**Kick-off: robot soccer player, kid-size class**

We run robot-soccer shows and workshops in schools and trade halls, and we enter a team in the kid-size league. The hired robots are worn out and we can't repair them. We will build our own: a two-legged, two-armed humanoid that sees the ball, walks, turns, sidesteps and kicks without outside help. We need six a year.

**Size and mass**
- At most 660 mm tall and 340 mm across the hanging arms, to fit our flight cases.
- At most 5.5 kg.
- The organisers' foot rule, worked out for this size, allows a rectangle of 140 cm² round each foot.

**Play**
- Dry halls, carpet, a 65 mm ball.
- It must crouch until its hips have dropped 150 mm, soles flat, and get up by itself after falling on its face.
- It falls many times a match. Allow for knocks of 50 N from the side on a hand and 50 N on the face.
- A removable team colour must show on arms and legs.

**Power**
- It must take the packs we own: four-cell lithium polymer, 14.8 V, 2,200 mAh, 105 x 35 x 32 mm.
- Allow a mean draw of 75 W, and 0.42 hours on a charge.
- One switch must stop all motion while the computing stays on.

**Handling and service**
- The referee's helper grabs it with one hand, in a hurry: 130 N on whatever is held.
- Our own technicians travel with it. One of them must change a complete leg in a ten-minute break, with hand tools.

**Cost and making**
- Aim for 10,000 euros each in parts and shop time.
- It will be built in our own light-metal prototype shop. There is no money for moulds or dies at this volume, and only two people to do the work.

Please come back with a layout, the sizing of every driven axis, and a plain list of what will not meet these targets.

---

**What the legs have to lift**

I size for the full 5.5 kg, which is 54 N. Three cases matter.

- Crouch on both legs: each leg carries 27 N.
- Stand on one leg: the hip lies 50 mm from the middle, so it sees up to 54 x 0.050 = 2.7 N m sideways.
- Rock onto the heel pads, 64 mm behind the ankle: 54 x 0.064 = 3.5 N m.

**Buying the joints whole**

Separate motors, reducers, encoders and drivers would need a housing for every axis. Two people and 10,000 euros can't carry that. I buy bus servos with all of it inside, in two sizes. The large one stalls at 4.2 N m and turns at 310 deg/s; the medium one stalls at 3.0 N m and turns at 410 deg/s. A fifth of stall is for steady work.

The heel case rules the medium servo out of the ankle, and on hip roll it would keep only a tenth in hand. So twelve large servos drive hip roll, hip pitch, knees and both ankle axes. Nine medium ones drive hip yaw, arms and neck. A straight arm of about 0.3 kg asks 0.3 x 9.81 x 0.138 = 0.4 N m at the shoulder, under the 0.6 N m allowed for long. Neck and hip yaw turn about upright axes and lift nothing.

**One knee or two**

One knee axis would save two servos. With 301 mm from hip to ankle, its links would be 150 mm long. For the same crouch its lever is 135 mm, so it needs 27 x 0.135 = 3.6 N m and must fold 128 degrees alone.

I use two axes 45 mm apart, with 128 mm links. At 70 degrees each, the hips drop 2 x 128 x (1 - cos 70) = 168 mm and the lever is 120 mm, or 3.2 N m. The fold is shared, so it is also faster. Silicone buffers stop thigh against shin at 73 degrees.

**Crossing axes at hip and ankle**

Pitch and roll servos could be stacked. Each nose reaches 13 mm past its axis, so even nose to nose the axes would lie 26 mm apart. Over hip and ankle that adds 52 mm and brings the robot to 652 mm, with its mass higher over the same soles.

Instead the roll servo stands 47 mm behind the pitch axis and the axes cross. Two bent plates join the servos into a block. The same block, turned over, serves the ankle.

**Keeping loads off the servo shafts**

Every leg link is held on both sides: by the horn, and opposite it by a 6 x 10 x 3 flanged bearing on a turned cap.

The hip yaw servo can't be straddled. If the leg hung on its horn, the 2.7 N m would tilt the output shaft. So each leg hangs in a 30 x 41 x 5 crossed-roller bearing under the pelvis. The hub slides on four pins in the horn, and the servo only turns it.

Below it, a U-shaped fork holds the hip block. Its 40 x 3 mm top is twisted by the roll servo, which holds up to 6.3 N m: 3 x 6300 / (40 x 3²) = 53 MPa in shear, 91 MPa equivalent. In 2 mm it would be 205 MPa, above the yield of about 190 MPa.

**Feet, ball and falls**

The soles are 85 x 145 mm. Four rubber pads stand under force sensors, which tell the controller where the weight is. Printed guards take the pads' side load. The printed toe cap reaches 34 mm above the floor, just over the middle of the ball.

Foam bumpers reach 79 mm in front of and behind the trunk's middle. The lens guard reaches 58 mm, so on a flat fall the bumpers land before the head. The forearm is 150 mm long, to give it reach for pushing the robot back onto its feet.

**A trunk built round the pack**

The yaw servos stand between pelvis plate and waist deck and set their spacing of 35.5 mm; four posts hold the corners. The pack lies across the back on the waist deck. A tray fences it, a strap holds it, and a foam-lined roof 7 mm above it leaves room to swell. The computer sits on that roof.

**Sheet, bar and filament**

For six robots a year, milled limbs would swallow the shop time. Nearly all the structure is laser-cut sheet of 1.5 to 3 mm, with 5 mm for the forearm. Bent pieces are 5052-H32, which takes an inner radius of one thickness; 6061-T6 would risk cracking there, so it goes into the flat plates. Bearing seats are reamed after bending, so that the bend's error doesn't reach the axis.

Hubs, caps and collars are turned. The upper arm is stock 40 mm square tube. Head shells, guards, toe caps and hand tips are printed in ABS, which needs no mould.

**Power and looms**

All servos at stall draw 12 x 2.1 + 9 x 1.5 = 38.7 A. I split them over a right and a left rail, each with a 20 A fuse and a transistor. The stop switch turns off both transistors; the logic has its own 5 V supply and stays on. Each servo has its own pair of wires and a 3 A fuse.

Fourteen wires cross each hip. One thick bundle would bend too sharply, so they run as two strands of 4.8 and 4.4 mm, with 171 mm between ties where the motion asks about 120. Looms are tied on both sides of every joint that they cross; the thin leads to the camera and the foot boards are not.

**Assembly, and a leg in ten minutes**

The pelvis comes first, with yaw bearings, servos and switches, then the waist deck, sides and shoulder deck. Legs and arms are built on the bench and hung in their forks. The head follows, and chest and back plates close the trunk.

To change a leg, the technician pulls off the hip pad, cuts one tie and unplugs one latching connector. Then eight M2.5 screws at the horn and one M3 screw with its cap come out. The leg moves 2 mm forward and drops out of the fork.

**Check against the brief**

- Height: met, 600 mm. Width: met, about 302 mm with the arms hanging 6 and 9 degrees out.
- Mass: met. The pieces add up to about 4.8 kg.
- Foot rectangle: met. The sole takes 123 cm², and 130 cm² with the heel pad that overhangs it by 8.5 mm.
- Crouch: met in reach, 168 mm. Rising from it is to be tested, since each knee servo then needs 3.2 of its 4.2 N m.
- Seeing the ball, walking, turning, sidestepping and kicking unaided, and lasting through many falls a match: to be tested. Carpet too: its pile may reach the sole guards, 2.5 mm above the pads' ends, and the pads must then be longer.
- Getting up: to be tested. With the arm straight out, a hand can push only 3.0 / 0.276 = 11 N; it must fold the arm to push harder.
- 50 N on the hand: missed. The forearm blade sees 50 x 139 / 112 = 62 MPa at the horn's edge, but the knock puts 50 x 0.150 = 7.5 N m on the elbow servo's output bearing, more than it is made for. A second bearing would spare the elbow, but the shoulder's pitch servo is overhung too, so both need one before release, within the 38 mm of width left. The roll servo, which the knock forces with up to 50 x 0.276 = 13.8 N m, holds only 3.6 N m and needs a slipping clutch to spare its gears.
- 50 N on the face: missed. It puts 3.4 N m on the neck servo's bearing, which is overhung too, and at the hip I keep 2.7 N m off the same servo. The neck needs a second bearing as well.
- 130 N on the handle: to be tested. The slanting webbing pulls each end with about 70 N, or 70 / 19 = 3.7 MPa; the plate and screws behind it, and a grab at the head, are not worked out and must be before release. A grab at an arm puts 130 x 0.051 = 6.6 N m on the shoulder's pitch servo, so its second bearing must take that too.
- Pack: met, with 106 mm between the tray's ends and 39 mm under the roof, if its plug is an XT60; otherwise the socket must change. Run time: missed. 32.6 Wh / 75 W = 0.43 h, but only if a new pack is drained almost flat; with a fifth left in it, to spare the cells, 0.35 h. The 75 W is to be tested. May the pack be changed after 21 minutes?
- Stop switch: met for driven motion, since it cuts all 21 servos and leaves the computing on; the limbs then sag under their weight, so someone must hold the robot by its handle with one hand and press the switch, at the back of the pelvis, with the other. Does that count as stopped for you, or must the legs have brakes? Whether a hurried finger finds it under the battery leads is to be tested. Team colour: met, with sleeves and pads on hook and loop, though the leg pads show mainly from behind.
- Leg change: to be timed.
- Cost: not costed; parts and shop hours must be added up before release. Bought servos in two sizes, cut sheet and printed covers serve it.

Other weak spots remain. Holding a leg straight out asks an estimated 2.1 N m of the hip pitch servo, half its stall torque, so only briefly. Standing on one leg and the deep crouch also go well past the fifth of stall meant for steady work; a heat test must first set how long the controller may allow them. There are no brakes, and the robot sags when stopped. Apart from the knee buffers, only the controller keeps the limbs off each other.

The model that follows doesn't have the second bearings of arm and neck, or the clutch, yet. Next:

1. Try the stop switch with the other hand on the handle and the battery plugged in; this holds up release.
2. Size those bearings and the clutch, and knock a hand and the face with 50 N; this holds up release too.
3. Hear from you about the packs and the sagging; release waits for your answers, since a no means that the robot must draw less or carry more, or needs brakes.
4. Work out the plate and screws behind the handle and a grab at the head, and add up the cost; release waits for these too.

design.py (build123d, millimetres) builds the pieces and their assembly, and ends with product, the parts list, where each made piece names the folder of its shop programs. Its other words: bodies: what moves as one, the first standing still; joins: how the copies of a body hold; joints: a tree, each at 0 in the pose drawn; cables: drawn only; order: each copy with the way it comes from, and how far; show: about six seconds of the product at work; yearly: how many are made in a year; spec: the ratings, loads, sizes and flows of such a product; drives: what moves each axis; tools: tool points with their payload; balances: it walks, flies, swims or balances. Part 1 of 4:

FILE: design.py
"""Kid-size soccer humanoid with 21 bus servos. It faces +y, so its right side is +x."""
import math
from collections import defaultdict, namedtuple
from functools import cache

from build123d import *


# ---------------------------------------------------------------- skeleton
HEIGHT = 600
LEG_X = 50                                  # leg centres from the middle
ANKLE_Z = 35
LEG_LINK = 128                              # thigh and shin, axis to axis
KNEE_LINK = 45                              # between the two knee axes
HIP_DROP = 34                               # top of the hip fork to the crossing hip axes
LOWER_KNEE_Z = ANKLE_Z + LEG_LINK
UPPER_KNEE_Z = LOWER_KNEE_Z + KNEE_LINK
HIP_Z = UPPER_KNEE_Z + LEG_LINK
YAW_Z = HIP_Z + HIP_DROP
SHOULDER_Z = 475                            # pitch axis
ARM_X = 110                                 # roll axis
ARM_RISE = 7                                # roll axis above the pitch axis
UPPER_ARM = 126
FOREARM = 150
NECK_Z = 510
ARM_OUT = {1: 6, -1: 9}                     # shoulder roll of the right and left arm as they stand
ELBOW_BENT = 60

# ---------------------------------------------------------------- standard sizes
M2_CLEAR, M25_CLEAR, M3_CLEAR = 2.2, 2.7, 3.2
CLINCH_HOLE = 4.2                           # self-clinching nuts and standoffs, M2.5 and M3
INSERT_HOLE, INSERT_LENGTH, INSERT_SUNK = 4, 5, 0.2     # heat-set insert M3
PITCHES = {2: 0.4, 2.5: 0.45, 3: 0.5}
SUNK_HEAD = {2: 4.48, 2.5: 5.6, 3: 6.72}    # ISO 10642
LEAD_IN, RUN_OUT = 0.3, 2                   # chamfers; tap drills go this far past the thread
THIN, SHEET, LINK, THICK = 1.5, 2, 2.5, 3   # sheet gauges; the legs' side plates and knee plates are of gauge LINK
PCB, BOARD_CORNER = 1.6, 2
PORT, GROMMET_BORE = 11, 5                  # a plug passes the hole edgewise; the slit grommet goes round its lead afterwards
BARB, PINCH = 0.5, 0.04                     # catch of a snap; interference of plugs and pressed-in switches

# ---------------------------------------------------------------- looms, and what holds them
CORE = 1.3                                  # a 22 AWG wire over its insulation
LOOM = {10: 5.5, 8: 4.8, 6: 4.4, 4: 3.2}    # round bundles by their number of wires; from six up, over a braided sleeve
HIP_STRANDS = {8: -LOOM[6] / 2, 6: LOOM[8] / 2}         # the hip's 14 wires flex as two bundles, which lie this far beside the middle of their ties
MOUNT_WIDE, MOUNT_LONG, MOUNT_HIGH = 10, 8, 6           # screw-on tie mount; its length lies along the loom
MOUNT_THREAD, MOUNT_FLOOR, MOUNT_WELL, MOUNT_BRIDGE = 2.5, 2.2, 5, 1.2      # its screw, the floor and well for the head, and the bridges that the tie goes round
TIE_WIDE, TIE_THICK = 2.5, 1
JOINER, JOINER_GRIP, JOINER_DEEP = (17, 6, 13), 5, 6    # wire-to-wire socket, 2 x 7 pins at 2 mm; its plug stands out, and goes in, this far
EDGING, EDGING_LIP = 0.8, 2.5               # rubber edge strip: its wall, and how far it reaches over the sheet
WINDOW_CORNER = 4

# ---------------------------------------------------------------- bus servos: horn along +z, tail toward -y
# At 14.8 V: the torque that it holds, the torque and current at stall, and the speed without load
Servo = namedtuple("Servo", "size model width length depth nose edge lug_x lug_rows horn horn_circle horn_thread grams holding stall amps speed")
LARGE = Servo("Large", "Dynamixel RX-64", 40.2, 61.1, 41, 13, 1.4, 17, (8, 30), 28, 22, 2.5, 125, 6.3, 4.2, 2.1, 310)
MEDIUM = Servo("Medium", "Dynamixel RX-28", 35.6, 50.6, 35.5, 12, 1, 15, (7, 24), 22, 16, 2, 72, 3.6, 3, 1.5, 410)
HORN_STAND, HORN_THICK = 4.5, 4             # horn face off the case
PILOT, PILOT_HIGH = 10, 1.5                 # horn pilot, and outside of the idler bearing
SEAT = PILOT - 0.01                         # reamed: the pilot slips in; the bearing is a light press, shut in by its flange and the idler cap
SPIGOT_FIT = SEAT - 0.04                    # every pilot that slips into such a seat
SHAFT, SHAFT_DEEP, COLLAR = 8, 8, (10, 2)   # output shaft and the collar that keeps it in
LUG_THREAD, LUG_DEEP = 2.5, 7
NOSE_BEVEL, TAIL_BEVEL, COVER_DEEP = 6, 4, 9
PLUG = (12.4, 3.9, 8)                       # Molex 5264 housing, four pins at 2.5 mm
CHANNEL, CHANNEL_WALL, CHANNEL_MOUTH = 6, 4, 3          # the leads' way across the back cover, between the rows of lugs
PLUG_PROUD, PLUG_SPREAD, PLUG_ROW = 1, 7, 8.5           # two sockets in its floor, this far from the first row
PLUG_ROOM = (28, 6)                         # a plate on the back cover leaves both sockets free

# ---------------------------------------------------------------- idlers: z = 0 is the servo's back
BEARING_BORE, BEARING_WIDE, BEARING_RACE = 6, 3, 7.8    # MF106ZZ
BEARING_FLANGE, BEARING_FLANGE_THICK = 11.2, 0.6
IDLER_FACE = HORN_STAND + LINK              # outer face of the link
IDLER_RECESS, IDLER_THREAD, IDLER_HEAD = 1, 6, 1.4
IDLER_FOOT, IDLER_FOOT_THICK = 16, 2        # the collar spreads the axle's load on the plastic cover
IDLER_SHANK = BEARING_BORE - 0.01
COLLAR_TOP = IDLER_FACE + BEARING_FLANGE_THICK - BEARING_WIDE
IDLER_TOP = IDLER_FACE + BEARING_FLANGE_THICK + IDLER_HEAD

# ---------------------------------------------------------------- hip yaw bearing: z = 0 is the top of the hip fork
YAW_BORE, YAW_OUT, YAW_WIDE = 30, 41, 5     # crossed-roller bearing: it takes the leg's weight and its tilt
YAW_INNER, YAW_OUTER = 33.5, 37.5           # shoulders of its two rings
RING_THICK, RING_BORE = 1.5, YAW_BORE + 0.1
NIP = 0.3                                   # the housing is this short, so that its screws clamp even a ring that is 0.12 under width
FLOAT = 0.5                                 # the hub stands this far off the fork, so that it clamps its ring, and off the horn, so that it never loads the servo's shaft
YAW_TOP = RING_THICK + YAW_WIDE
YAW_HORN = YAW_TOP + THICK - HORN_STAND
HUB_FLOOR, HUB_TOP, HUB_CUP = YAW_HORN - FLOAT, YAW_TOP + 1.5, MEDIUM.horn + 0.4
HUB_RECESS = HUB_FLOOR - PILOT_HIGH         # clears the horn's pilot
HUB_PILOT, HUB_CIRCLE, HUB_THREAD = 7, 26, 2            # its seat in the fork, and its eight screws
HUB_SPIGOT = HUB_PILOT - 0.04
DRIVE_PIN, DRIVE_PIN_HEAD, DRIVE_PIN_THREAD = 3, (5, 2), 3.5        # four shoulder screws in the horn slide in reamed holes of the hub
YAW_SHAFT, YAW_SEAT = YAW_BORE - 0.01, YAW_OUT - 0.01   # the hub slips in; the housing is a light press
HOUSING, HOUSING_LIP, HOUSING_CIRCLE = 51, 1, 46

# ---------------------------------------------------------------- hip and ankle block: axes cross at the origin, tails down
CASE_FACE = LARGE.depth / 2
HORN_FACE = CASE_FACE + HORN_STAND
HORN_ROOM = LARGE.horn / 2 + 0.6
ROLL_Y = -47                                # middle of the roll servo: its plugs draw 11 mm before they meet the pitch servo
ROLL_CASE = ROLL_Y - CASE_FACE
ROLL_HORN = ROLL_Y - HORN_FACE
BLOCK_TOP, BLOCK_BOTTOM, BLOCK_FLANGE = -3, -35, 13
BLOCK_WINDOW = (-37, 15)                    # the pitch servo's plugs come straight out through it, and the roll servo's sideways
LOOM_TIE_Y, JOINER_TIE_Y, BLOCK_TIE_Z = -35, -56, -7.5  # tie mounts for a loom and its socket, behind the sweep of the side plates
BRIDGE_HIGH, BRIDGE_THICK, BRIDGE_SCREWS, BRIDGE_TAP = 16, 6, 9, 6
BRIDGE_BEVEL = 0.5
BRIDGE_Y = CASE_FACE + BRIDGE_THICK / 2
BRIDGE_FACE = CASE_FACE + BRIDGE_THICK
FRONT_FACE = BRIDGE_FACE + IDLER_FACE       # outer face of a fork's front cheek

# ---------------------------------------------------------------- legs
LEG_HALF, LEG_END = 21, 15                  # side plate: half width at the knee, radius at the far axis
JOGGLE_AT, JOGGLE_ANGLE, TAPER_AT = 41, 21, 66
LEG_WINDOW, LEG_WINDOW_AT = (18, 32), 75    # where a side load bends the plate least
KNEE_SPACER_Y, KNEE_HALF = 13, 18.5
WEB_REAR, WEB_HIGH = 24, 18
BUFFER, BUFFER_HIGH, BUFFER_HOLE = 10, 7, 5             # thigh and shin meet on these at the bottom of a squat, each knee at 73 degrees
FORK_WIDE, FORK_TIP = 40, 13
PAD_WIDE, PAD_LONG, PAD_THICK, PAD_CORNER, PAD_EDGE = 38, 88, 10, 6, 4
CLOTH = 0.5
HIP_PAD_Z, ANKLE_PAD_Z = -16, 19            # middle of each pad from its axis
TONGUE, HIP_TONGUE, HEEL_TONGUE = 36, -49, 38           # guards behind the pads, short of the knee servos' sweep

# ---------------------------------------------------------------- feet
FOOT_WIDE, HEEL, TOE, FOOT_CORNER = 85, -76, 69, 12
SOLE_PAD, SOLE_THICK = 12, 5                # within the 12.7 mm that a sensor feels
SENSOR, SENSOR_THICK, SENSOR_TAIL, SENSOR_TAIL_WIDE = 18, 0.5, 20, 6
FOOT_Z = SOLE_THICK + SENSOR_THICK
FOOT_TOP = FOOT_Z + THICK
SOLE_POINTS = [(s * (FOOT_WIDE / 2 - FOOT_CORNER), y) for y in (HEEL + FOOT_CORNER, TOE - FOOT_CORNER) for s in (1, -1)]
BRACKET_FOOT, BRACKET_BOLT = 18, 9          # flange length and its bolts from the upright
HEEL_BASE, HEEL_BOLTS = 76, 36
INSTEP_BASE, INSTEP_BOLTS = 62, 48
FOOT_BOLTS = [(s * span / 2, y) for span, y in ((HEEL_BOLTS, ROLL_HORN + BRACKET_BOLT), (INSTEP_BOLTS, FRONT_FACE - SHEET - BRACKET_BOLT)) for s in (1, -1)]
FOOT_WINDOW, FOOT_WINDOW_AT = (25, 45), (17.5, -11.5)   # the shin's plates dip into these as the ankle rolls
FOOT_BOARD, FOOT_BOARD_Y = (62, 28), 50
FOOT_BOARD_HOLES = [(s * 27, -10) for s in (1, -1)] + [(0, 10)]
FOOT_BUS_PLUG, FOOT_TOE_PLUG, FOOT_HEEL_PLUG = (0, -10), (27, 6.5), (27, -1.5)      # the sensors' on both sides
SOLE_GUARD, SOLE_GUARD_THICK, SOLE_PLAY = 46, 3, 0.3    # length from heel or toe
SOLE_BOLTS = [(s * 15, -20) for s in (1, -1)]           # here and in SOLE_PORTS, y counts from the row of sensors at the toe
SOLE_PORT, SOLE_PORTS = (6, 8), [(s * 36, -28) for s in (1, -1)]        # a sensor's plug passes the plate
SOLE_WAY, SOLE_SLIT = 1.4, 2.6              # the wires' pocket in the guard, and their way up through it
TOE_CAP, TOE_CAP_WALL, TOE_CAP_BEVEL = (17.5, 25.5), 2.5, 8             # height at its rear, under the shin's sweep, and at the ball's middle
TOE_CAP_BOLTS = [(s * 36.5, 45) for s in (1, -1)]       # driven from above, into the foot plate
TOE_CAP_BOSS, TOE_CAP_WELL, TOE_CAP_SEAT = 9, 6.2, 5.5

# ---------------------------------------------------------------- trunk
TRUNK_HALF, TRUNK_DEEP = 80, 42             # half width; half depth of the frame
PELVIS_REAR, WAIST_REAR = -48, -56
PELVIS_Z = YAW_Z + YAW_TOP
PELVIS_TOP = PELVIS_Z + THICK
WAIST_Z = PELVIS_TOP + MEDIUM.depth
WAIST_TOP = WAIST_Z + SHEET
LEDGE_Z, LEDGE_CORNER = 440, 4              # underside of the side plates' feet
CHEST_HALF = 54.5                           # inside the side plates: 1.2 mm on each side of the neck servo
DECK_Z = NECK_Z - HORN_STAND
POST, POST_X, POST_Y, POST_TAP = 8, 73, 31, 10
POSTS = [(s * POST_X, t * POST_Y) for s in (1, -1) for t in (1, -1)]
FLANGE, FLANGE_X = 15, 46.5                 # side plate flanges and their clinch nuts
FLANGE_FROM, FLANGE_TO = -14, 24            # heights from here on count from the shoulder axis
COVER_BOLTS = [(s * FLANGE_X, z) for z in (-8, 17) for s in (1, -1)]
DECK_BOLTS = [(s * FLANGE_X, t * 26) for s in (1, -1) for t in (1, -1)]
DECK_TAB, DECK_TAB_Z = 14, 23.5             # one screw ties the middle of the back plate to the deck
ARM_PORT = (-30, 18)                        # arm lead through the side plate: y, height
DECK_TIES = [(s * 36, 2) for s in (1, -1)]              # the arm looms' tie mounts under the deck
HORN_HOLE = MEDIUM.horn + 1
PELVIS_PORT, WAIST_PORT, WAIST_PORT_Y = (26, 16), (48, 16), -4
ANCHOR_WIDE, ANCHOR_HIGH, ANCHOR_FOOT, ANCHOR_Y = 26, 16, 12, 11    # the leg looms' bracket, in front of the pelvis port
ANCHOR_TIE_X, ANCHOR_TIE_Z = 6.5, 10
ANCHOR_BOLTS = [(s * ANCHOR_TIE_X, ANCHOR_Y + 8) for s in (1, -1)]
YAW_PORT = (15, 7)                          # over each yaw servo's outer socket
LEAD_NOTCH = (62, -44, 12)                  # battery leads through the waist deck: x, y, width
BATTERY, BATTERY_Y = (105, 35, 32), -37.5   # 4S 2200 mAh
HEADROOM, ROOF_PAD = 7, 8                   # over the pack: room for it to swell, and the soft foam that holds it down
ROOF_Z, ROOF_HALF, ROOF_FRONT = WAIST_TOP + BATTERY[2] + HEADROOM, BATTERY[0] / 2 + 0.5, BATTERY_Y + BATTERY[1] / 2
TRAY_PLAY, TRAY_HIGH, TRAY_TAB = 0.5, 15, 14
STRAP_WIDE, STRAP_THICK, STRAP_Z = 20, 1, WAIST_TOP + 1
WING_HALF = 68                              # chest plate beside the battery
PANEL_WIDE, PANEL_THICK, PANEL_Y, PANEL_TENON, PANEL_TENON_X = 52, 4, -44, 10, 15
TOGGLE_AT, ROCKER_AT, SOCKET_AT = (-12, 9), (11, 9), (-4, 25)       # x and height on the panel
ROCKER_CUT, ROCKER_DEEP = (19, 12.7), 17.1  # rocker switch
SOCKET_CUT, SOCKET_DEEP = (16, 8.4), 12     # XT60 panel socket; its plug has no latch and is pulled by its sides
SOCKET_FLANGE, SOCKET_PINS, PLUG_GRIP = (34, 12, 4), 7.2, 12
SOCKET_BOLTS = [(s * 12.5, 0) for s in (1, -1)]
BUSH, BUSH_PITCH, BUSH_LONG, BUSH_NUT, SWITCH_DEEP = 6, 0.75, 6, 2, 15      # miniature panel switches, M6 x 0.75
BACK_WINDOW, BACK_WINDOW_Z = (30, 22), 7
BUTTONS = [(s * 25, BACK_WINDOW_Z) for s in (1, -1)]    # start and stop
HANDLE_WIDE, HANDLE_BOW, HANDLE_THICK = 16, 35, 1.5
BUMPER, BUMPER_END = (20, 27, 35), 11       # wide, high and deep; from its end to the screw that it covers
POWER_BOARD, POWER_BOARD_Y = (128, 34), 23
POWER_BOARD_HOLES = [(x, y) for x in (-60, 0, 60) for y in (-13, 13)]
POWER_EDGE = 21                             # the legs' side-entry sockets on the rear edge
POWER_TOP = {"battery": (0, 3.3), "neck": (0, -6.9), "main": (-9, 13.8), "stop": (9, 13.8), "arm": (41, 1.5), "controller": (53.5, -2)}      # an arm's on each side
BATTERY_PADS = 7.2
CONTROL_BOARD, CONTROL_BOARD_Z = (76, 50), -2
CONTROL_BOARD_HOLES = [(s * 34, t * 21) for s in (1, -1) for t in (1, -1)]
CONTROL_TOP = {"power": (23, -20), "inertial": (-1, -20), "computer": (0, -13), "start": (10, -7.5), "stop": (-10, -7.5)}
COMPUTER, COMPUTER_Y = (80, 20), -31        # it lies on the battery's roof
COMPUTER_SOCKET, USB_X, SERIAL_X = (10, 5, 4), -10, 1   # on its front edge
COMPUTER_HOLES = [(s * 35, 0) for s in (1, -1)]
INERTIAL, INERTIAL_Y = (32, 22), 26
INERTIAL_HOLES = [(s * 12, 0) for s in (1, -1)]
LOW_STANDOFF, STANDOFF, CAMERA_STANDOFF = 6, 8, 14

# ---------------------------------------------------------------- arms
ARM_HORN = MEDIUM.depth / 2 + HORN_STAND
SHOULDER_X = CHEST_HALF + HORN_STAND        # face of the pitch horn
SHOULDER_HALF, YOKE_LEG = 19, 19            # half the height; the yoke's flanges
CHEEK_BOLTS = [(13.5, s * 12) for s in (1, -1)]
YOKE_TIE, ARM_TIE = (-11, 14), (0, -7)      # the arm loom's tie mounts, inside the yoke and on the tube's inner wall: y, height
TUBE, TUBE_WALL, TUBE_CORNER, TUBE_SHORT = 40, 1.5, 1, 2                # stock square tube, ending short of each axis; 1.4 mm wider inside than a servo
TUBE_SEAT = (TUBE - 2 * TUBE_WALL - MEDIUM.depth) / 2   # each servo is drawn against the wall on its horn's side
# Slots from the tube's ends, as (middle, width, depth of the round end's centre from the axis)
HORN_NOTCH, REAR_SLOT, ENTRY_SLOT, ELBOW_SLOT = (0, 24, 0), (0, PLUG_ROOM[0], 38), (-12.5, 9, 16.5), (0, 18, 42)
SLEEVE_FROM, SLEEVE_TO, SLEEVE_FOAM, SLEEVE_SLACK = 31, 119, 5, 1.5     # down from the roll axis
FOAM_WIDE, FOAM_FROM = 36, 12
FOREARM_HUB, FOREARM_BLADE, FOREARM_THICK = 14, 18, 5
TIP_LONG, TIP_WIDE, TIP_THICK, TIP_SOLID, TIP_FLOOR = 50, 26, 15, 10, 3
TIP_BOLTS = (FOREARM - 38, FOREARM - 20)

# ---------------------------------------------------------------- head: the origin is the face of the neck horn
HEAD_HALF, HEAD_DEEP, HEAD_WALL, HEAD_EDGE = 64, 45, 2, 2.5
HEAD_HIGH = HEIGHT - NECK_Z
EAVES, JAW, CHIN, RIDGE = 75, 11, 55, 20
BACK_HALF, BACK_TOP, BACK_KNEE, BACK_CHIN = 54, 73, 46, 31
FACE_HALF, SEAM_Y = 42, -17
CROWN_BOLT, CROWN_SEAT, CROWN_WELL = (0, 82), -27, 7
SHELL_BOLTS = [CROWN_BOLT, (46, 45), (-46, 45)]
CHIN_BOLTS = [(s * 25, 17) for s in (1, -1)]
BOSS, SPIGOT, BRACKET_WIDE = 8, 1.5, 30
SPIGOT_PLAY, SPIGOT_LEAD, SOCKET_BOSS = 0.8, 0.5, 12    # the bosses of two printed shells differ by up to 0.4 over their 92 mm
SHELL_CLEAR = 3.6                           # ISO 273 coarse, M3
LENS_Z, LENS, CAMERA, CAMERA_PITCH = 45, 20, 34, 28
LENS_THREAD, LENS_PITCH, LENS_HOLDER = 12, 0.5, 8       # S-mount, and the height of its holder
LOCK_RING = (15, 1.5)                       # jams the lens against the holder once it is focused
CAMERA_SOCKET, CAMERA_SOCKET_Z = (8, 4, 5), -11         # four pins at 1.25 mm
CAMERA_HOLES = [(s * CAMERA_PITCH / 2, t * CAMERA_PITCH / 2) for s in (1, -1) for t in (1, -1)]
NECK_PORT, NECK_SLOT, NECK_SWEEP = 26, 9, 200           # camera lead: radius from the neck axis, and its arc in the deck
GUARD, GUARD_Z = (36, 8, 13), 68.5          # stands 3 mm proud of the lens
GUARD_BOLTS = [(s * 11, GUARD_Z) for s in (1, -1)]

X, Y, Z = Vector(1, 0, 0), Vector(0, 1, 0), Vector(0, 0, 1)
ON_BASE = (Align.CENTER, Align.CENTER, Align.MIN)
HANGING = (Align.CENTER, Align.CENTER, Align.MAX)


# ================================================================ shared features
def lugs(servo, rows=None):
    return [(s * servo.lug_x, -row) for row in rows or servo.lug_rows for s in (1, -1)]


def polar(circle, count, start=45):
    return [(at.position.X, at.position.Y) for at in PolarLocations(circle / 2, count, start).local_locations]


def horn_bolts(servo):
    return polar(servo.horn_circle, 8)


def drive_pins():
    return polar(MEDIUM.horn_circle, 4)


def hub_bolts():
    return polar(HUB_CIRCLE, 8, 22.5)


def plug_row(servo):
    return servo.lug_rows[0] + PLUG_ROW


def channel_wide(servo):
    return servo.lug_rows[1] - servo.lug_rows[0] - 2 * CHANNEL_WALL


def moved(points, x=0, y=0):
    return [(u + x, v + y) for u, v in points]


def holes(points, d):
    """Round holes in the open sketch."""
    with Locations(*points):
        Circle(d / 2, mode=Mode.SUBTRACT)


def windows(points, wide, high, corner=WINDOW_CORNER):
    """Rounded windows in the open sketch."""
    with Locations(*points):
        RectangleRounded(wide, high, corner, mode=Mode.SUBTRACT)


def horn_holes(servo, x=0, y=0):
    """Pilot and bolt holes of a horn in the open sketch."""
    holes([(x, y)], SEAT)
    holes(moved(horn_bolts(servo), x, y), M25_CLEAR if servo is LARGE else M2_CLEAR)


def countersink(face, points, d, mouth, depth):
    """Holes with a 90 degree mouth, sunk into the open part from the plane given."""
    with Locations(face), Locations(*points):
        CounterSinkHole(d / 2, mouth / 2, depth, 90)


def seat_lead_in(face, points, depth):
    countersink(face, points, SEAT, PILOT + 2 * LEAD_IN, depth)


def rounded(*corners):
    """A face through corners (x, y) or (x, y, radius)."""
    with BuildSketch() as sketch:
        Polygon(*(c[:2] for c in corners), align=None)
        for x, y, radius in (c for c in corners if len(c) == 3):
            fillet(sketch.vertices().sort_by_distance((x, y, 0))[0], radius)
    face = sketch.face()
    return face if face.normal_at().Z > 0 else -face


def symmetric(*right):
    """A face that is symmetric about y, from the corners of its right half."""
    return rounded(*right, *((-c[0], *c[1:]) for c in reversed(right) if c[0]))


def tangent(point, centre, radius, side):
    """Where a line from the point touches the circle; side 1 turns left from the line of centres."""
    away = Vector(point) - Vector(centre)
    touch = Vector(centre) + away.normalized().rotate(Axis.Z, side * math.degrees(math.acos(radius / away.length))) * radius
    return touch.X, touch.Y


def folded(t, *middle):
    """The section of a sheet along its middle line, each bend with an inner radius of one thickness."""
    points = [Vector(p) for p in middle]
    lefts = [Z.cross(b - a).normalized() for a, b in zip(points, points[1:])]
    sides = {1: [], -1: []}
    for point, before, after in zip(points, lefts[:1] + lefts, lefts + lefts[-1:]):
        turn = before.cross(after).Z
        for side, corners in sides.items():
            at = point + (before + after) * (side * t / 2 / (1 + before.dot(after)))
            corners.append((at.X, at.Y, t if turn * side > 0 else 2 * t) if abs(turn) > 1e-6 else (at.X, at.Y))
    return rounded(*sides[1], *reversed(sides[-1]))


def turned(*profile):
    """Adds a solid of revolution about z, from its (radius, z) profile, to the open part."""
    revolve(Plane.XZ * rounded(*profile), Axis.Z)


def key_socket(top, across, depth):
    extrude(Plane.XY.offset(top) * hexagon(across), depth, dir=-Z, mode=Mode.SUBTRACT)


def hexagon(across):
    with BuildSketch() as sketch:
        RegularPolygon(across / 2, 6, major_radius=False)
    return sketch.face()


# ================================================================ legs
@cache
def make_leg_side_plate():
    """Thigh and shin, in the frame of the knee servo: on its lugs, joggled out to the horn or idler of the block."""
    near = LARGE.lug_rows[0] - 5
    joggle_end = JOGGLE_AT + HORN_STAND / math.tan(math.radians(JOGGLE_ANGLE))
    low, high = CASE_FACE + LINK / 2, HORN_FACE + LINK / 2
    section = folded(LINK, (0, low), (-JOGGLE_AT, low), (-joggle_end, high), (-LEG_LINK - LEG_END - 1, high))
    with BuildPart() as plate:
        extrude(Plane.YZ * section, LEG_HALF + 1, both=True)
        with BuildSketch():
            add(symmetric((LEG_HALF, -near, 2), (LEG_HALF, -TAPER_AT, 30), tangent((LEG_HALF, -TAPER_AT), (0, -LEG_LINK), LEG_END, -1)))
            with Locations((0, -LEG_LINK)):
                Circle(LEG_END)
            Circle(HORN_ROOM, mode=Mode.SUBTRACT)
            windows([(0, -plug_row(LARGE))], *PLUG_ROOM, 2)
            fillet(vertices().sort_by_distance((0, -HORN_ROOM, 0))[:2], 1)
            holes(lugs(LARGE), M25_CLEAR)
            holes([(0, -LARGE.lug_rows[1])], MOUNT_THREAD)                              # M2.5
            horn_holes(LARGE, y=-LEG_LINK)
            windows([(0, -LEG_WINDOW_AT)], *LEG_WINDOW, 8)
        extrude(amount=2 * HORN_FACE, mode=Mode.INTERSECT)
        seat_lead_in(Plane.XY.offset(HORN_FACE + LINK), [(0, -LEG_LINK)], LINK)
    return plate.part


@cache
def make_leg_cross_web():
    """Ties the two side plates together behind the knee servo, and carries a buffer. A tie mount stands on each flange."""
    side, rear = CASE_FACE + LINK + THIN / 2, WEB_REAR + THIN / 2
    with BuildPart() as web:
        extrude(Plane.XZ * folded(THIN, (-LEG_HALF, side), (rear, side), (rear, -side), (-LEG_HALF, -side)), WEB_HIGH / 2, both=True)
        fillet(web.edges().filter_by(Axis.Z).group_by(Axis.X)[0], 4)
        with BuildSketch():
            with Locations(*lugs(LARGE, [0]), (0, 0)):
                Circle(M25_CLEAR / 2)
        extrude(amount=HORN_FACE, both=True, mode=Mode.SUBTRACT)
        with BuildSketch(Plane.YZ):
            Circle(BUFFER_HOLE / 2)
        extrude(amount=2 * rear, mode=Mode.SUBTRACT)
    return web.part


@cache
def make_knee_plate():
    """Links the horns, or the idlers, of the two knee servos."""
    axes = [(0, s * KNEE_LINK / 2) for s in (1, -1)]
    with BuildPart() as plate:
        with BuildSketch():
            add(symmetric(tangent((KNEE_HALF, 0), axes[0], LEG_END, 1), (KNEE_HALF, 0, 20), tangent((KNEE_HALF, 0), axes[1], LEG_END, -1)))
            with Locations(*axes):
                Circle(LEG_END)
            for x, y in axes:
                horn_holes(LARGE, x, y)
            holes([(0, 0)], LEG_END)
            holes([(s * KNEE_SPACER_Y, 0) for s in (1, -1)], M3_CLEAR)
        extrude(amount=LINK)
        seat_lead_in(Plane.XY.offset(LINK), axes, LINK)
    return plate.part


def tapped_post(length):
    """Tapped M3 at both ends."""
    with BuildPart() as post:
        Cylinder(POST / 2, length, align=ON_BASE)
        chamfer(post.edges().filter_by(GeomType.CIRCLE), LEAD_IN)
        with Locations(*post.faces().filter_by(Plane.XY)):
            CounterBoreHole((3 - PITCHES[3]) / 2, 3 / 2, POST_TAP, POST_TAP + RUN_OUT)
    return post.part


@cache
def make_knee_spacer():
    """Ties the two knee plates together in front of the servos' noses."""
    return tapped_post(2 * HORN_FACE)


@cache
def make_right_block_plate():
    """Holds the pitch servo by its side, the roll servo by its flange and the idler bridge by its ear."""
    side, rear, front, ear = CASE_FACE + SHEET / 2, ROLL_CASE - SHEET / 2, BRIDGE_FACE + 1, BRIDGE_HIGH / 2 + 0.5
    with BuildPart() as plate:
        extrude(Plane.XY.offset(BLOCK_BOTTOM) * folded(SHEET, (side, ROLL_Y), (side, rear), (BLOCK_FLANGE, rear)), BLOCK_TOP - BLOCK_BOTTOM)
        with BuildSketch(Plane.YZ.offset(CASE_FACE)):
            add(rounded((ROLL_Y, BLOCK_BOTTOM), (LEG_HALF, BLOCK_BOTTOM, 3), (front, -ear, 10), (front, ear, 2), (HORN_ROOM, ear, 2), (HORN_ROOM, 0), (0, BLOCK_TOP), (ROLL_Y, BLOCK_TOP)))
            Circle(HORN_ROOM, mode=Mode.SUBTRACT)
            windows([(sum(BLOCK_WINDOW) / 2, -sum(LARGE.lug_rows) / 2)], BLOCK_WINDOW[1] - BLOCK_WINDOW[0], channel_wide(LARGE), 3)
            fillet(vertices().sort_by_distance((0, -HORN_ROOM, 0))[:2], 1)
            holes(lugs(LARGE) + [(BRIDGE_Y, s * BRIDGE_SCREWS / 2) for s in (1, -1)], M25_CLEAR)
        extrude(amount=SHEET)
        with Locations(Plane.YZ.offset(CASE_FACE + SHEET)), Locations((LOOM_TIE_Y, BLOCK_TIE_Z), (JOINER_TIE_Y, BLOCK_TIE_Z)):
            Hole(MOUNT_THREAD / 2, SHEET)                                               # M2.5
        with BuildSketch(Plane.XZ.offset(-ROLL_CASE)):
            Circle(HORN_ROOM)
            with Locations(*lugs(LARGE)):
                Circle(M25_CLEAR / 2)
        extrude(amount=SHEET, mode=Mode.SUBTRACT)
    return plate.part


@cache
def make_left_block_plate():
    with BuildPart() as plate:
        add(make_right_block_plate())
        mirror(about=Plane.YZ, mode=Mode.REPLACE)
    return plate.part


@cache
def make_idler_bridge():
    """Stands between the block plates and carries the idler of the roll axis; z = 0 is its front."""
    with BuildPart() as bridge:
        with BuildSketch():
            Rectangle(LARGE.depth, BRIDGE_HIGH)
            chamfer(vertices(), BRIDGE_BEVEL)
        extrude(amount=-BRIDGE_THICK)
        CounterBoreHole(3 / 2, BEARING_BORE / 2, IDLER_RECESS)                          # M3
        chamfer(bridge.edges().filter_by(GeomType.CIRCLE).sort_by(Axis.Z)[-1], LEAD_IN)
        for s in (1, -1):
            with Locations(Plane((s * CASE_FACE, 0, -BRIDGE_THICK / 2), x_dir=Y, z_dir=s * X)), GridLocations(BRIDGE_SCREWS, 0, 2, 1):
                CounterBoreHole((LUG_THREAD - PITCHES[LUG_THREAD]) / 2, LUG_THREAD / 2, BRIDGE_TAP, BRIDGE_TAP + RUN_OUT)
    return bridge.part


@cache
def make_idler_cap():
    """The axle of an idler bearing, piloted in its collar or in the bridge."""
    shank, under = IDLER_SHANK / 2, IDLER_TOP - IDLER_HEAD
    bore, mouth = M3_CLEAR / 2, SUNK_HEAD[3] / 2
    with BuildPart() as cap:
        turned((bore, -IDLER_RECESS), (shank - LEAD_IN, -IDLER_RECESS), (shank, LEAD_IN - IDLER_RECESS), (shank, under), (BEARING_RACE / 2, under),
               (BEARING_RACE / 2, IDLER_TOP), (mouth, IDLER_TOP), (bore, IDLER_TOP - mouth + bore))
    return cap.part


@cache
def make_idler_collar():
    """Stands in the recess of a servo's back. The cap clamps the bearing on it, so that the idler plate takes side loads both ways."""
    bore, spigot, top = BEARING_BORE / 2, SPIGOT_FIT / 2, COLLAR_TOP
    with BuildPart() as collar:
        turned((bore, -IDLER_RECESS), (spigot - LEAD_IN, -IDLER_RECESS), (spigot, LEAD_IN - IDLER_RECESS), (spigot, 0), (IDLER_FOOT / 2, 0), (IDLER_FOOT / 2, IDLER_FOOT_THICK),
               (BEARING_RACE / 2, IDLER_FOOT_THICK), (BEARING_RACE / 2, top), (bore + LEAD_IN, top), (bore, top - LEAD_IN))
    return collar.part


@cache
def make_hip_fork():
    """Hangs on the yaw hub and holds the hip block by its roll horn and idler. The rear cheek runs on as a guard.
    Its top is twisted by the roll servo, 61 MPa at stall, and so has no holes outside the hub's ring of screws."""
    rear, front, top, stub = ROLL_HORN - THICK / 2, FRONT_FACE - THICK / 2, HIP_DROP - THICK / 2, HIP_DROP - 12
    half = FORK_WIDE / 2
    with BuildPart() as fork:
        extrude(Plane.YZ * folded(THICK, (rear, stub), (rear, top), (front, top), (front, stub)), half, both=True)
        with BuildSketch(Plane.XZ.offset(-ROLL_HORN)):
            add(symmetric((half, stub), (TONGUE / 2, stub - 6), (TONGUE / 2, HIP_TONGUE, PAD_CORNER)))
            horn_holes(LARGE)
            windows([(0, HIP_TONGUE + 18)], 22, 22)
        extrude(amount=THICK)
        with BuildSketch(Plane.XZ.offset(-FRONT_FACE)):
            add(symmetric((half, stub), tangent((half, stub), (0, 0), FORK_TIP, -1)))
            Circle(FORK_TIP)
        extrude(amount=THICK)
        seat_lead_in(Plane((0, FRONT_FACE, 0), z_dir=Y), [(0, 0)], THICK)
        with Locations((0, 0, HIP_DROP)):
            Hole(HUB_PILOT / 2, THICK)
            with Locations(*drive_pins()):
                Hole((DRIVE_PIN_HEAD[0] + 0.5) / 2, THICK)
        countersink(Plane((0, 0, HIP_DROP - THICK), x_dir=X, z_dir=-Z), hub_bolts(), M2_CLEAR, SUNK_HEAD[HUB_THREAD], THICK)
    return fork.part


@cache
def make_thrust_ring():
    """Carries the leg's thrust from the fork to the yaw bearing's inner ring."""
    with BuildPart() as ring:
        Cylinder(YAW_INNER / 2, RING_THICK, align=ON_BASE)
        Hole(RING_BORE / 2)
    return ring.part


@cache
def make_yaw_hub():
    """Hangs the leg in the bearing. It slides on the horn's four pins, so that the servo's shaft only turns it."""
    spigot, seat, cup, recess = HUB_SPIGOT / 2, YAW_SHAFT / 2, HUB_CUP / 2, HUB_RECESS
    with BuildPart() as hub:
        turned((0, -PILOT_HIGH), (spigot - LEAD_IN, -PILOT_HIGH), (spigot, LEAD_IN - PILOT_HIGH), (spigot, FLOAT), (seat - LEAD_IN, FLOAT), (seat, FLOAT + LEAD_IN), (seat, YAW_TOP),
               (YAW_INNER / 2, YAW_TOP), (YAW_INNER / 2, HUB_TOP), (cup + LEAD_IN, HUB_TOP), (cup, HUB_TOP - LEAD_IN), (cup, HUB_FLOOR),
               (PILOT / 2 + LEAD_IN, HUB_FLOOR), (PILOT / 2, HUB_FLOOR - LEAD_IN), (PILOT / 2, recess), (0, recess))
        Hole(M3_CLEAR / 2)                                                              # for the key of the horn's own screw
        with Locations(*drive_pins()):
            Hole(DRIVE_PIN / 2)
        with Locations(*hub_bolts()):
            Hole(HUB_THREAD / 2)                                                        # M2
    return hub.part


@cache
def make_yaw_housing():
    """Clamps the yaw bearing's outer ring under the pelvis. The servo then centres itself in the hub."""
    seat, lip, rim, bottom, top = YAW_SEAT / 2, YAW_OUTER / 2, HOUSING / 2, RING_THICK - HOUSING_LIP, YAW_TOP - NIP
    with BuildPart() as housing:
        turned((lip, bottom), (rim, bottom), (rim, top - LEAD_IN), (rim - LEAD_IN, top), (seat + LEAD_IN, top), (seat, top - LEAD_IN), (seat, RING_THICK), (lip, RING_THICK))
        with Locations(*polar(HOUSING_CIRCLE, 4)):
            Hole(LUG_THREAD / 2)                                                        # M2.5
    return housing.part


def bracket_foot(upright, inward, base, bolts):
    """Adds the flange of a foot bracket to the open part, and gives the height at which its upright begins."""
    floor = FOOT_TOP - ANKLE_Z
    inner, stub = upright + inward * SHEET / 2, floor + 8
    extrude(Plane.YZ * folded(SHEET, (upright, stub), (upright, floor + SHEET / 2), (inner + inward * BRACKET_FOOT, floor + SHEET / 2)), base / 2, both=True)
    fillet(edges().filter_by(Axis.Z).group_by(Axis.Y)[-1 if inward > 0 else 0], 4)
    with Locations(*[(s * bolts / 2, inner + inward * BRACKET_BOLT, floor + SHEET) for s in (1, -1)]):
        Hole(CLINCH_HOLE / 2, SHEET)
    return stub


@cache
def make_heel_bracket():
    """Joins the foot to the ankle's roll horn, and runs on upward as a guard."""
    with BuildPart() as bracket:
        stub = bracket_foot(ROLL_HORN - SHEET / 2, 1, HEEL_BASE, HEEL_BOLTS)
        with BuildSketch(Plane.XZ.offset(-ROLL_HORN)):
            add(symmetric((HEEL_BASE / 2, stub), (TONGUE / 2, HEEL_TONGUE, PAD_CORNER)))
            horn_holes(LARGE)
            windows([(0, HEEL_TONGUE - 14)], 22, 14)
        extrude(amount=SHEET)
    return bracket.part


@cache
def make_instep_bracket():
    """Joins the foot to the ankle's roll idler."""
    with BuildPart() as bracket:
        stub = bracket_foot(FRONT_FACE - SHEET / 2, -1, INSTEP_BASE, INSTEP_BOLTS)
        with BuildSketch(Plane.XZ.offset(-FRONT_FACE)):
            add(symmetric((INSTEP_BASE / 2, stub), tangent((INSTEP_BASE / 2, stub), (0, 0), FORK_TIP, 1)))
            Circle(FORK_TIP)
        extrude(amount=SHEET)
        seat_lead_in(Plane((0, FRONT_FACE, 0), z_dir=Y), [(0, 0)], SHEET)
    return bracket.part


def sole_ends():
    """The toe's row of sensors, and the heel's, turned round."""
    return [Pos(0, TOE - FOOT_CORNER), Pos(0, HEEL + FOOT_CORNER) * Rot(0, 0, 180)]


@cache
def make_foot_plate():
    """123 cm2 of sole."""
    with BuildPart() as plate:
        with BuildSketch():
            with Locations((0, (HEEL + TOE) / 2)):
                RectangleRounded(FOOT_WIDE, TOE - HEEL, FOOT_CORNER)
            windows([(s * FOOT_WINDOW_AT[0], FOOT_WINDOW_AT[1]) for s in (1, -1)], *FOOT_WINDOW, 6)
            holes(moved(FOOT_BOARD_HOLES, y=FOOT_BOARD_Y), CLINCH_HOLE)
            with Locations(*sole_ends()):
                windows(SOLE_PORTS, *SOLE_PORT, 1.5)
                holes(SOLE_BOLTS, 3)                                                    # M3
            holes(TOE_CAP_BOLTS, 3)                                                     # M3
        extrude(amount=THICK)
        countersink(Plane(x_dir=X, z_dir=-Z, origin=(0, 0, 0)), [(x, -y) for x, y in FOOT_BOLTS], M3_CLEAR, SUNK_HEAD[3], THICK)
    return plate.part


@cache
def make_sole_guard():
    """Covers two sensors and their wires. Its holes guide the pads and take the shear, so that the sensors feel only the weight; z = 0 is the foot plate."""
    half, pads = FOOT_WIDE / 2, [(x, 0) for x, y in SOLE_POINTS[:2]]
    with BuildPart() as guard:
        extrude(symmetric((half, FOOT_CORNER, FOOT_CORNER - 0.5), (half, FOOT_CORNER - SOLE_GUARD, 3)), SOLE_GUARD_THICK, dir=-Z)
        chamfer(guard.edges().group_by(Axis.Z)[0], 0.8)
        with BuildSketch():
            with Locations(*pads):
                Circle(SENSOR / 2 + SOLE_PLAY)
                Rectangle(SENSOR_TAIL_WIDE + 1, SENSOR_TAIL, align=(Align.CENTER, Align.MAX))
        extrude(amount=-SENSOR_THICK - SOLE_PLAY, mode=Mode.SUBTRACT)
        with BuildSketch():
            with Locations(*[((pad + port) / 2, y + 4.5) for (pad, _), (port, y) in zip(pads, SOLE_PORTS)]):
                RectangleRounded(13, 14, 2)
        extrude(amount=-SOLE_WAY, mode=Mode.SUBTRACT)
        with BuildSketch(Plane.XY.offset(-SOLE_WAY)):                                   # slit bushes: they locate the guard and keep the wires off the ports' edges
            with Locations(*SOLE_PORTS):
                RectangleRounded(SOLE_PORT[0] - 2 * SOLE_PLAY, SOLE_PORT[1] - 2 * SOLE_PLAY, 1.3)
                SlotCenterPoint((0, SOLE_PORT[1] / 2), (0, -1), SOLE_SLIT, mode=Mode.SUBTRACT)
        extrude(amount=SOLE_WAY + THICK + SOLE_PLAY)
        with Locations(*pads):
            Hole((SOLE_PAD + SOLE_PLAY) / 2)
        countersink(Plane((0, 0, -SOLE_GUARD_THICK), x_dir=X, z_dir=-Z), [(x, -y) for x, y in SOLE_BOLTS], M3_CLEAR, SUNK_HEAD[3], SOLE_GUARD_THICK)
    return guard.part


@cache
def make_toe_cap():
    """The kicking face, and a roof over the foot board. It is open toward the instep bracket; z = 0 is the top of the foot plate."""
    half, rear, (low, high), (x, y) = FOOT_WIDE / 2 - 0.5, FRONT_FACE + 1, TOE_CAP, TOE_CAP_BOLTS[0]
    slope = (high - low) / (TOE - rear)
    with BuildPart() as room:
        inner, front, roof = half - TOE_CAP_WALL, TOE - TOE_CAP_WALL, low - TOE_CAP_WALL
        extrude(symmetric((inner - TOE_CAP_BEVEL + 1, front), (inner, front - TOE_CAP_BEVEL + 1), (inner, rear)), high)
        extrude(Plane.YZ * rounded((rear, 0), (front, 0), (front, roof + slope * (front - rear), 2), (rear, roof)), half, both=True, mode=Mode.INTERSECT)
        boss = TOE_CAP_BOSS / 2
        for s in (1, -1):
            extrude(rounded((s * (x - boss), y - boss), (s * half, y - boss), (s * half, TOE - TOE_CAP_BEVEL), (s * (x - boss), y + boss)), high, mode=Mode.SUBTRACT)
    with BuildPart() as cap:
        extrude(symmetric((half - TOE_CAP_BEVEL, TOE), (half, TOE - TOE_CAP_BEVEL), (half, rear)), high)
        extrude(Plane.YZ * rounded((rear, 0), (TOE, 0), (TOE, high), (rear, low)), half, both=True, mode=Mode.INTERSECT)
        fillet(cap.edges().filter_by(lambda e: e.center().Z > 1 and e.center().Y > rear + 1), 2)
        add(room.part, mode=Mode.SUBTRACT)
        with Locations(Plane.XY.offset(high)), Locations(*TOE_CAP_BOLTS):
            CounterBoreHole(M3_CLEAR / 2, TOE_CAP_WELL / 2, high - TOE_CAP_SEAT, high)
        with BuildSketch():                                                             # the bus lead's way
            SlotCenterPoint((0, rear), (0, FOOT_BOARD_Y + FOOT_BUS_PLUG[1]), 12)
        extrude(amount=high, mode=Mode.SUBTRACT)
    return cap.part


@cache
def make_sole_pad():
    with BuildPart() as pad:
        Cylinder(SOLE_PAD / 2, SOLE_THICK, align=ON_BASE)
    return pad.part


@cache
def make_leg_pad_foam():
    with BuildPart() as foam:
        with BuildSketch():
            RectangleRounded(PAD_WIDE - 2 * CLOTH, PAD_LONG - 2 * CLOTH, PAD_CORNER - CLOTH)
        extrude(amount=PAD_THICK)
    return foam.part


@cache
def make_leg_pad_cover():
    """Team colour, stretched over the foam."""
    with BuildPart() as cover:
        with BuildSketch():
            RectangleRounded(PAD_WIDE, PAD_LONG, PAD_CORNER)
        extrude(amount=PAD_THICK + CLOTH)
        fillet(cover.edges().group_by(Axis.Z)[-1], PAD_EDGE)
        offset(amount=-CLOTH, openings=cover.faces().sort_by(Axis.Z)[0])
    return cover.part


# ================================================================ trunk
def yaw_lugs(rows):
    return [point for s in (1, -1) for point in moved(lugs(MEDIUM, rows), s * LEG_X)]


def housing_bolts():
    return [point for s in (1, -1) for point in moved(polar(HOUSING_CIRCLE, 4), s * LEG_X)]


def panel_mortises():
    windows([(s * PANEL_TENON_X, PANEL_Y + PANEL_THICK / 2) for s in (1, -1)], PANEL_TENON + 0.6, PANEL_THICK + 0.4, 0.3)


@cache
def make_pelvis_plate():
    """Carries the hip yaw servos on top and their bearings beneath."""
    under = Plane(origin=(0, 0, 0), x_dir=X, z_dir=-Z)
    with BuildPart() as plate:
        with BuildSketch():
            add(symmetric((TRUNK_HALF, TRUNK_DEEP, 8), (TRUNK_HALF, PELVIS_REAR, 12)))
            holes([(s * LEG_X, 0) for s in (1, -1)], YAW_OUTER)
            holes(yaw_lugs(MEDIUM.lug_rows[1:]), M25_CLEAR)
            holes(moved(INERTIAL_HOLES, y=INERTIAL_Y), CLINCH_HOLE)
            holes(ANCHOR_BOLTS, MOUNT_THREAD)                                           # M2.5
            windows([(0, 0)], *PELVIS_PORT)
            windows([(0, -25)], 44, 18)
            windows([(s * (LEG_X - 5), 31.5) for s in (1, -1)], 40, 9)
            panel_mortises()
        extrude(amount=THICK)
        countersink(Plane.XY.offset(THICK), housing_bolts(), M25_CLEAR, SUNK_HEAD[2.5], THICK)
        countersink(under, POSTS, M3_CLEAR, SUNK_HEAD[3], THICK)
    return plate.part


@cache
def make_loom_bracket():
    """Holds both leg looms over the middle of the pelvis port; z = 0 is the top of the pelvis."""
    upright = ANCHOR_Y + SHEET / 2
    with BuildPart() as bracket:
        extrude(Plane.YZ * folded(SHEET, (upright, ANCHOR_HIGH), (upright, SHEET / 2), (ANCHOR_Y + ANCHOR_FOOT, SHEET / 2)), ANCHOR_WIDE / 2, both=True)
        fillet(bracket.edges().filter_by(Axis.Y).group_by(Axis.Z)[-1] + bracket.edges().filter_by(Axis.Z).group_by(Axis.Y)[-1], 3)
        with Locations(*ANCHOR_BOLTS):
            Hole(M25_CLEAR / 2)
        with Locations(Plane.XZ), Locations(*[(s * ANCHOR_TIE_X, ANCHOR_TIE_Z) for s in (1, -1)]):
            Hole(MOUNT_THREAD / 2)                                                      # M2.5
    return bracket.part


@cache
def make_waist_deck():
    """Lies on the yaw servos and carries the power board. It is a flat floor under the battery."""
    notch_x, notch_y, notch = LEAD_NOTCH
    with BuildPart() as deck:
        with BuildSketch():
            add(symmetric((TRUNK_HALF, TRUNK_DEEP, 8), (TRUNK_HALF, notch_y + notch / 2, 5), (notch_x - notch / 2, notch_y + notch / 2, 3), (notch_x - notch / 2, WAIST_REAR, 4)))
            holes(POSTS, M3_CLEAR)
            holes(yaw_lugs(MEDIUM.lug_rows[:1]), M25_CLEAR)
            holes(moved(POWER_BOARD_HOLES, y=POWER_BOARD_Y), CLINCH_HOLE)
            windows([(0, WAIST_PORT_Y)], *WAIST_PORT)
            windows([(s * (LEG_X + PLUG_SPREAD), -plug_row(MEDIUM)) for s in (1, -1)], *YAW_PORT, 2)
            windows([(s * 30, POWER_BOARD_Y) for s in (1, -1)], 44, 22)
            panel_mortises()
        extrude(amount=SHEET)
    return deck.part


@cache
def make_pelvis_post():
    return tapped_post(MEDIUM.depth)


@cache
def make_waist_spacer():
    with BuildPart() as spacer:
        Cylinder(POST / 2, LEDGE_Z - WAIST_TOP, align=ON_BASE)
        chamfer(spacer.edges().filter_by(GeomType.CIRCLE), LEAD_IN)
        Hole(M3_CLEAR / 2)
    return spacer.part

@cache
def make_trunk_side_plate():
    """Carries a shoulder pitch servo; the origin is on that axis, in the middle of the trunk."""
    wall, edge, flat = CHEST_HALF + SHEET / 2, CHEST_HALF + SHEET - FLANGE, TRUNK_DEEP - 2 * SHEET
    foot, top, end = LEDGE_Z - SHOULDER_Z + SHEET / 2, DECK_Z - SHOULDER_Z - SHEET / 2, TRUNK_DEEP - SHEET / 2
    with BuildPart() as plate:
        extrude(Plane.XZ * folded(SHEET, (TRUNK_HALF, foot), (wall, foot), (wall, FLANGE_TO + 1)), flat, both=True)
        fillet(plate.edges().filter_by(Axis.Z).group_by(Axis.X)[-1], LEDGE_CORNER)
        extrude(Plane.XZ * folded(SHEET, (wall, 0), (wall, top), (edge, top)), flat - 2 * SHEET, both=True)
        extrude(Plane.XY.offset(FLANGE_FROM) * folded(SHEET, (edge, end), (wall, end), (wall, -end), (edge, -end)), FLANGE_TO - FLANGE_FROM - SHEET)
        with BuildSketch(Plane.YZ.offset(CHEST_HALF)):
            Circle(HORN_HOLE / 2)
            with Locations(*lugs(MEDIUM)):
                Circle(M25_CLEAR / 2)
            with Locations(*[(s * ARM_PORT[0], ARM_PORT[1]) for s in (1, -1)]):
                Circle(PORT / 2)
        extrude(amount=SHEET, mode=Mode.SUBTRACT)
        with Locations(*[(POST_X, s * POST_Y, foot + SHEET / 2) for s in (1, -1)]):
            Hole(M3_CLEAR / 2, SHEET)
        with Locations(*[(x, y, top + SHEET / 2) for x, y in DECK_BOLTS if x > 0]):
            Hole(CLINCH_HOLE / 2, SHEET)
        with Locations(Plane.XZ), Locations(*[(x, z) for x, z in COVER_BOLTS if x > 0]):
            Hole(CLINCH_HOLE / 2)
    return plate.part


@cache
def make_shoulder_deck():
    """The neck servo hangs under it, and the camera lead swings in its arc. Its tab is tapped M3 for the back plate."""
    tab, screw = SHEET / 2 - TRUNK_DEEP, SHOULDER_Z + DECK_TAB_Z - DECK_Z
    with BuildPart() as deck:
        with BuildSketch():
            RectangleRounded(2 * (CHEST_HALF + SHEET), 2 * TRUNK_DEEP, 4)
            windows([(0, -TRUNK_DEEP)], DECK_TAB + 2 * SHEET, 6 * SHEET, 0.5)
            holes([(0, 0)], HORN_HOLE)
            holes(lugs(MEDIUM), M25_CLEAR)
            holes(DECK_BOLTS, M3_CLEAR)
            holes(DECK_TIES, MOUNT_THREAD)                                              # M2.5
            SlotArc(Edge.make_circle(NECK_PORT, start_angle=90 - NECK_SWEEP / 2, end_angle=90 + NECK_SWEEP / 2), NECK_SLOT, mode=Mode.SUBTRACT)
        extrude(amount=SHEET)
        extrude(Plane.YZ * folded(SHEET, (tab + 3 * SHEET, SHEET / 2), (tab, SHEET / 2), (tab, screw - 5)), DECK_TAB / 2, both=True)
        fillet(deck.edges().filter_by(Axis.Y).group_by(Axis.Z)[0], 3)
        with Locations(Plane.XZ.offset(TRUNK_DEEP)), Locations((0, screw)):
            Hole(3 / 2, SHEET)
    return deck.part


@cache
def make_chest_plate():
    """Closes the front from pelvis to deck and carries the controller board; y = 0 is the shoulder axis."""
    half, top, bottom = CHEST_HALF + SHEET, DECK_Z - SHOULDER_Z + SHEET, PELVIS_TOP - SHOULDER_Z
    wing_top, wing_bottom = LEDGE_Z - SHOULDER_Z - 1, WAIST_Z - SHOULDER_Z
    with BuildPart() as plate:
        with BuildSketch():
            add(symmetric((half, top, 6), (half, wing_top, 2), (WING_HALF, wing_top, 3), (WING_HALF, wing_bottom, 3), (half - 15, bottom, 6)))
            holes(COVER_BOLTS, M3_CLEAR)
            holes(moved(CONTROL_BOARD_HOLES, y=CONTROL_BOARD_Z), CLINCH_HOLE)
            with Locations((0, CONTROL_BOARD_Z), (0, (wing_bottom + bottom) / 2)), GridLocations(0, 8, 1, 3):      # vents
                SlotOverall(50, 4, mode=Mode.SUBTRACT)
        extrude(amount=SHEET)
    return plate.part


@cache
def make_back_plate():
    """Carries buttons and handle; its window lets out the warm air. Its foot is bent forward as a flat roof over the battery."""
    half, roof, front = CHEST_HALF + SHEET, ROOF_Z - SHOULDER_Z + SHEET / 2, -TRUNK_DEEP - ROOF_FRONT
    with BuildPart() as plate:
        extrude(Plane.YZ * folded(SHEET, (FLANGE_FROM, SHEET / 2), (roof, SHEET / 2), (roof, front)), ROOF_HALF, both=True)
        fillet(plate.edges().filter_by(Axis.Y).group_by(Axis.Z)[0], 3)
        with Locations(Plane.XZ), Locations(*moved(COMPUTER_HOLES, y=-TRUNK_DEEP - COMPUTER_Y)):
            Hole(CLINCH_HOLE / 2)
        with BuildSketch():
            add(symmetric((half, DECK_Z - SHOULDER_Z + SHEET, 6), (half, FLANGE_FROM, 3)))
            holes([*COVER_BOLTS, (0, DECK_TAB_Z)], M3_CLEAR)
            holes(BUTTONS, BUSH + 0.2)
            windows([(0, BACK_WINDOW_Z)], *BACK_WINDOW)
        extrude(amount=SHEET)
    return plate.part


@cache
def make_battery_pad():
    """Soft open-cell foam under the whole flat of the roof. It presses the pack down by 1 mm, and gives 4 more as the pack swells; z = 0 is the roof."""
    rear = SHEET - TRUNK_DEEP
    with BuildPart() as pad:
        with BuildSketch():
            with Locations((0, (rear + ROOF_FRONT) / 2)):
                RectangleRounded(2 * ROOF_HALF, ROOF_FRONT - rear, 3)
        extrude(amount=-ROOF_PAD)
    return pad.part


@cache
def make_battery_tray():
    """Fences the pack on the waist deck at its ends and front; its tabs share the yaw servos' inner lug screws."""
    end, front = BATTERY[0] / 2 + TRAY_PLAY + THIN / 2, BATTERY_Y + BATTERY[1] / 2 + THIN / 2
    rear, tab_x, tab_y, foot = WAIST_REAR + 1, LEG_X - MEDIUM.lug_x, -MEDIUM.lug_rows[0], 2 * THIN + 1
    with BuildPart() as tray:
        extrude(Plane.XY.offset(foot) * folded(THIN, (end, rear), (end, front), (-end, front), (-end, rear)), TRAY_HIGH - foot)
        fillet(tray.edges().filter_by(Axis.X).group_by(Axis.Y)[0], 3)
        for s in (1, -1):
            extrude(Plane.YZ.offset(s * tab_x) * folded(THIN, (front, foot + 1), (front, THIN / 2), (tab_y + 5, THIN / 2)), TRAY_TAB / 2, both=True)
        fillet(tray.edges().filter_by(Axis.Z).group_by(Axis.Y)[-1], 4)
        with Locations(*[(s * tab_x, tab_y) for s in (1, -1)]):
            Hole(M25_CLEAR / 2)
    return tray.part


@cache
def make_switch_panel():
    """Stands by its tenons between pelvis and waist deck; z = 0 is its inner face. Pockets thin it to what the two switches grip."""
    with BuildPart() as panel:
        with BuildSketch():
            Rectangle(PANEL_WIDE, MEDIUM.depth - 0.4, align=(Align.CENTER, Align.MIN))
            with Locations((0, MEDIUM.depth / 2)), GridLocations(2 * PANEL_TENON_X, 0, 2, 1):
                Rectangle(PANEL_TENON, MEDIUM.depth + 2 * (SHEET - 0.2))
            holes([TOGGLE_AT], BUSH + 0.2)
            holes(moved(SOCKET_BOLTS, *SOCKET_AT), M25_CLEAR)
            for at, (wide, high), play in ((ROCKER_AT, ROCKER_CUT, -PINCH), (SOCKET_AT, SOCKET_CUT, 0.4)):
                with Locations(at):
                    Rectangle(wide + play, high + play, mode=Mode.SUBTRACT)
        extrude(amount=PANEL_THICK)
        with BuildSketch():
            with Locations(TOGGLE_AT):
                RectangleRounded(15, 10, 1)
            with Locations(ROCKER_AT):
                RectangleRounded(ROCKER_CUT[0] + 4, ROCKER_CUT[1] + 2, 1)
        extrude(amount=PANEL_THICK - SHEET, mode=Mode.SUBTRACT)
    return panel.part


@cache
def make_lifting_handle():
    """A bow of webbing under the back plate's lower screws, with room for three fingers."""
    low, high, end, root = HANDLE_THICK / 2, HANDLE_BOW, FLANGE_X + 8, FLANGE_X - 7
    with BuildPart() as handle:
        extrude(Plane.XZ * folded(HANDLE_THICK, (end, low), (root, low), (root - 13, high), (13 - root, high), (-root, low), (-end, low)), HANDLE_WIDE / 2, both=True)
        with GridLocations(2 * FLANGE_X, 0, 2, 1):
            Hole(M3_CLEAR / 2)
    return handle.part


@cache
def make_trunk_bumper():
    """Firm closed-cell foam that meets the floor before the head does; the origin is the screw that it covers."""
    wide, high, deep = BUMPER
    with BuildPart() as bumper:
        with BuildSketch(Plane.YZ):
            add(rounded((-BUMPER_END, 0), (high - BUMPER_END, 0), (high - BUMPER_END, deep, 8), (-BUMPER_END, deep, 8)))
            windows([(0, 0)], 7, 4, 1)
        extrude(amount=wide / 2, both=True)
    return bumper.part


def bare_board(size, bolts):
    with BuildPart() as board:
        with BuildSketch():
            RectangleRounded(*size, BOARD_CORNER)
            holes(bolts, M25_CLEAR)
        extrude(amount=PCB)
    return board.part


@cache
def make_power_board():
    return bare_board(POWER_BOARD, POWER_BOARD_HOLES + moved([(0, s * BATTERY_PADS / 2) for s in (1, -1)], *POWER_TOP["battery"]))


@cache
def make_controller_board():
    return bare_board(CONTROL_BOARD, CONTROL_BOARD_HOLES)


@cache
def make_foot_board():
    return bare_board(FOOT_BOARD, FOOT_BOARD_HOLES)


# ================================================================ arms
@cache
def make_shoulder_yoke():
    """Bolts to the pitch horn and carries the two cheeks. It takes the knock when the robot falls on its arm."""
    side = ARM_HORN - THICK / 2
    with BuildPart() as yoke:
        extrude(folded(THICK, (YOKE_LEG, side), (THICK / 2, side), (THICK / 2, -side), (YOKE_LEG, -side)), SHOULDER_HALF, both=True)
        fillet(yoke.edges().filter_by(Axis.Y).group_by(Axis.X)[-1], 3)
        with Locations(Plane.XZ), Locations(*CHEEK_BOLTS):
            Hole(CLINCH_HOLE / 2)
        with BuildSketch(Plane.YZ):
            Circle(SEAT / 2)
            with Locations(*horn_bolts(MEDIUM)):
                Circle(M2_CLEAR / 2)
            with Locations(*[(s * YOKE_TIE[0], YOKE_TIE[1]) for s in (1, -1)]):
                Circle(MOUNT_THREAD / 2)                                                # M2.5; one serves each arm
        extrude(amount=THICK, mode=Mode.SUBTRACT)
    return yoke.part
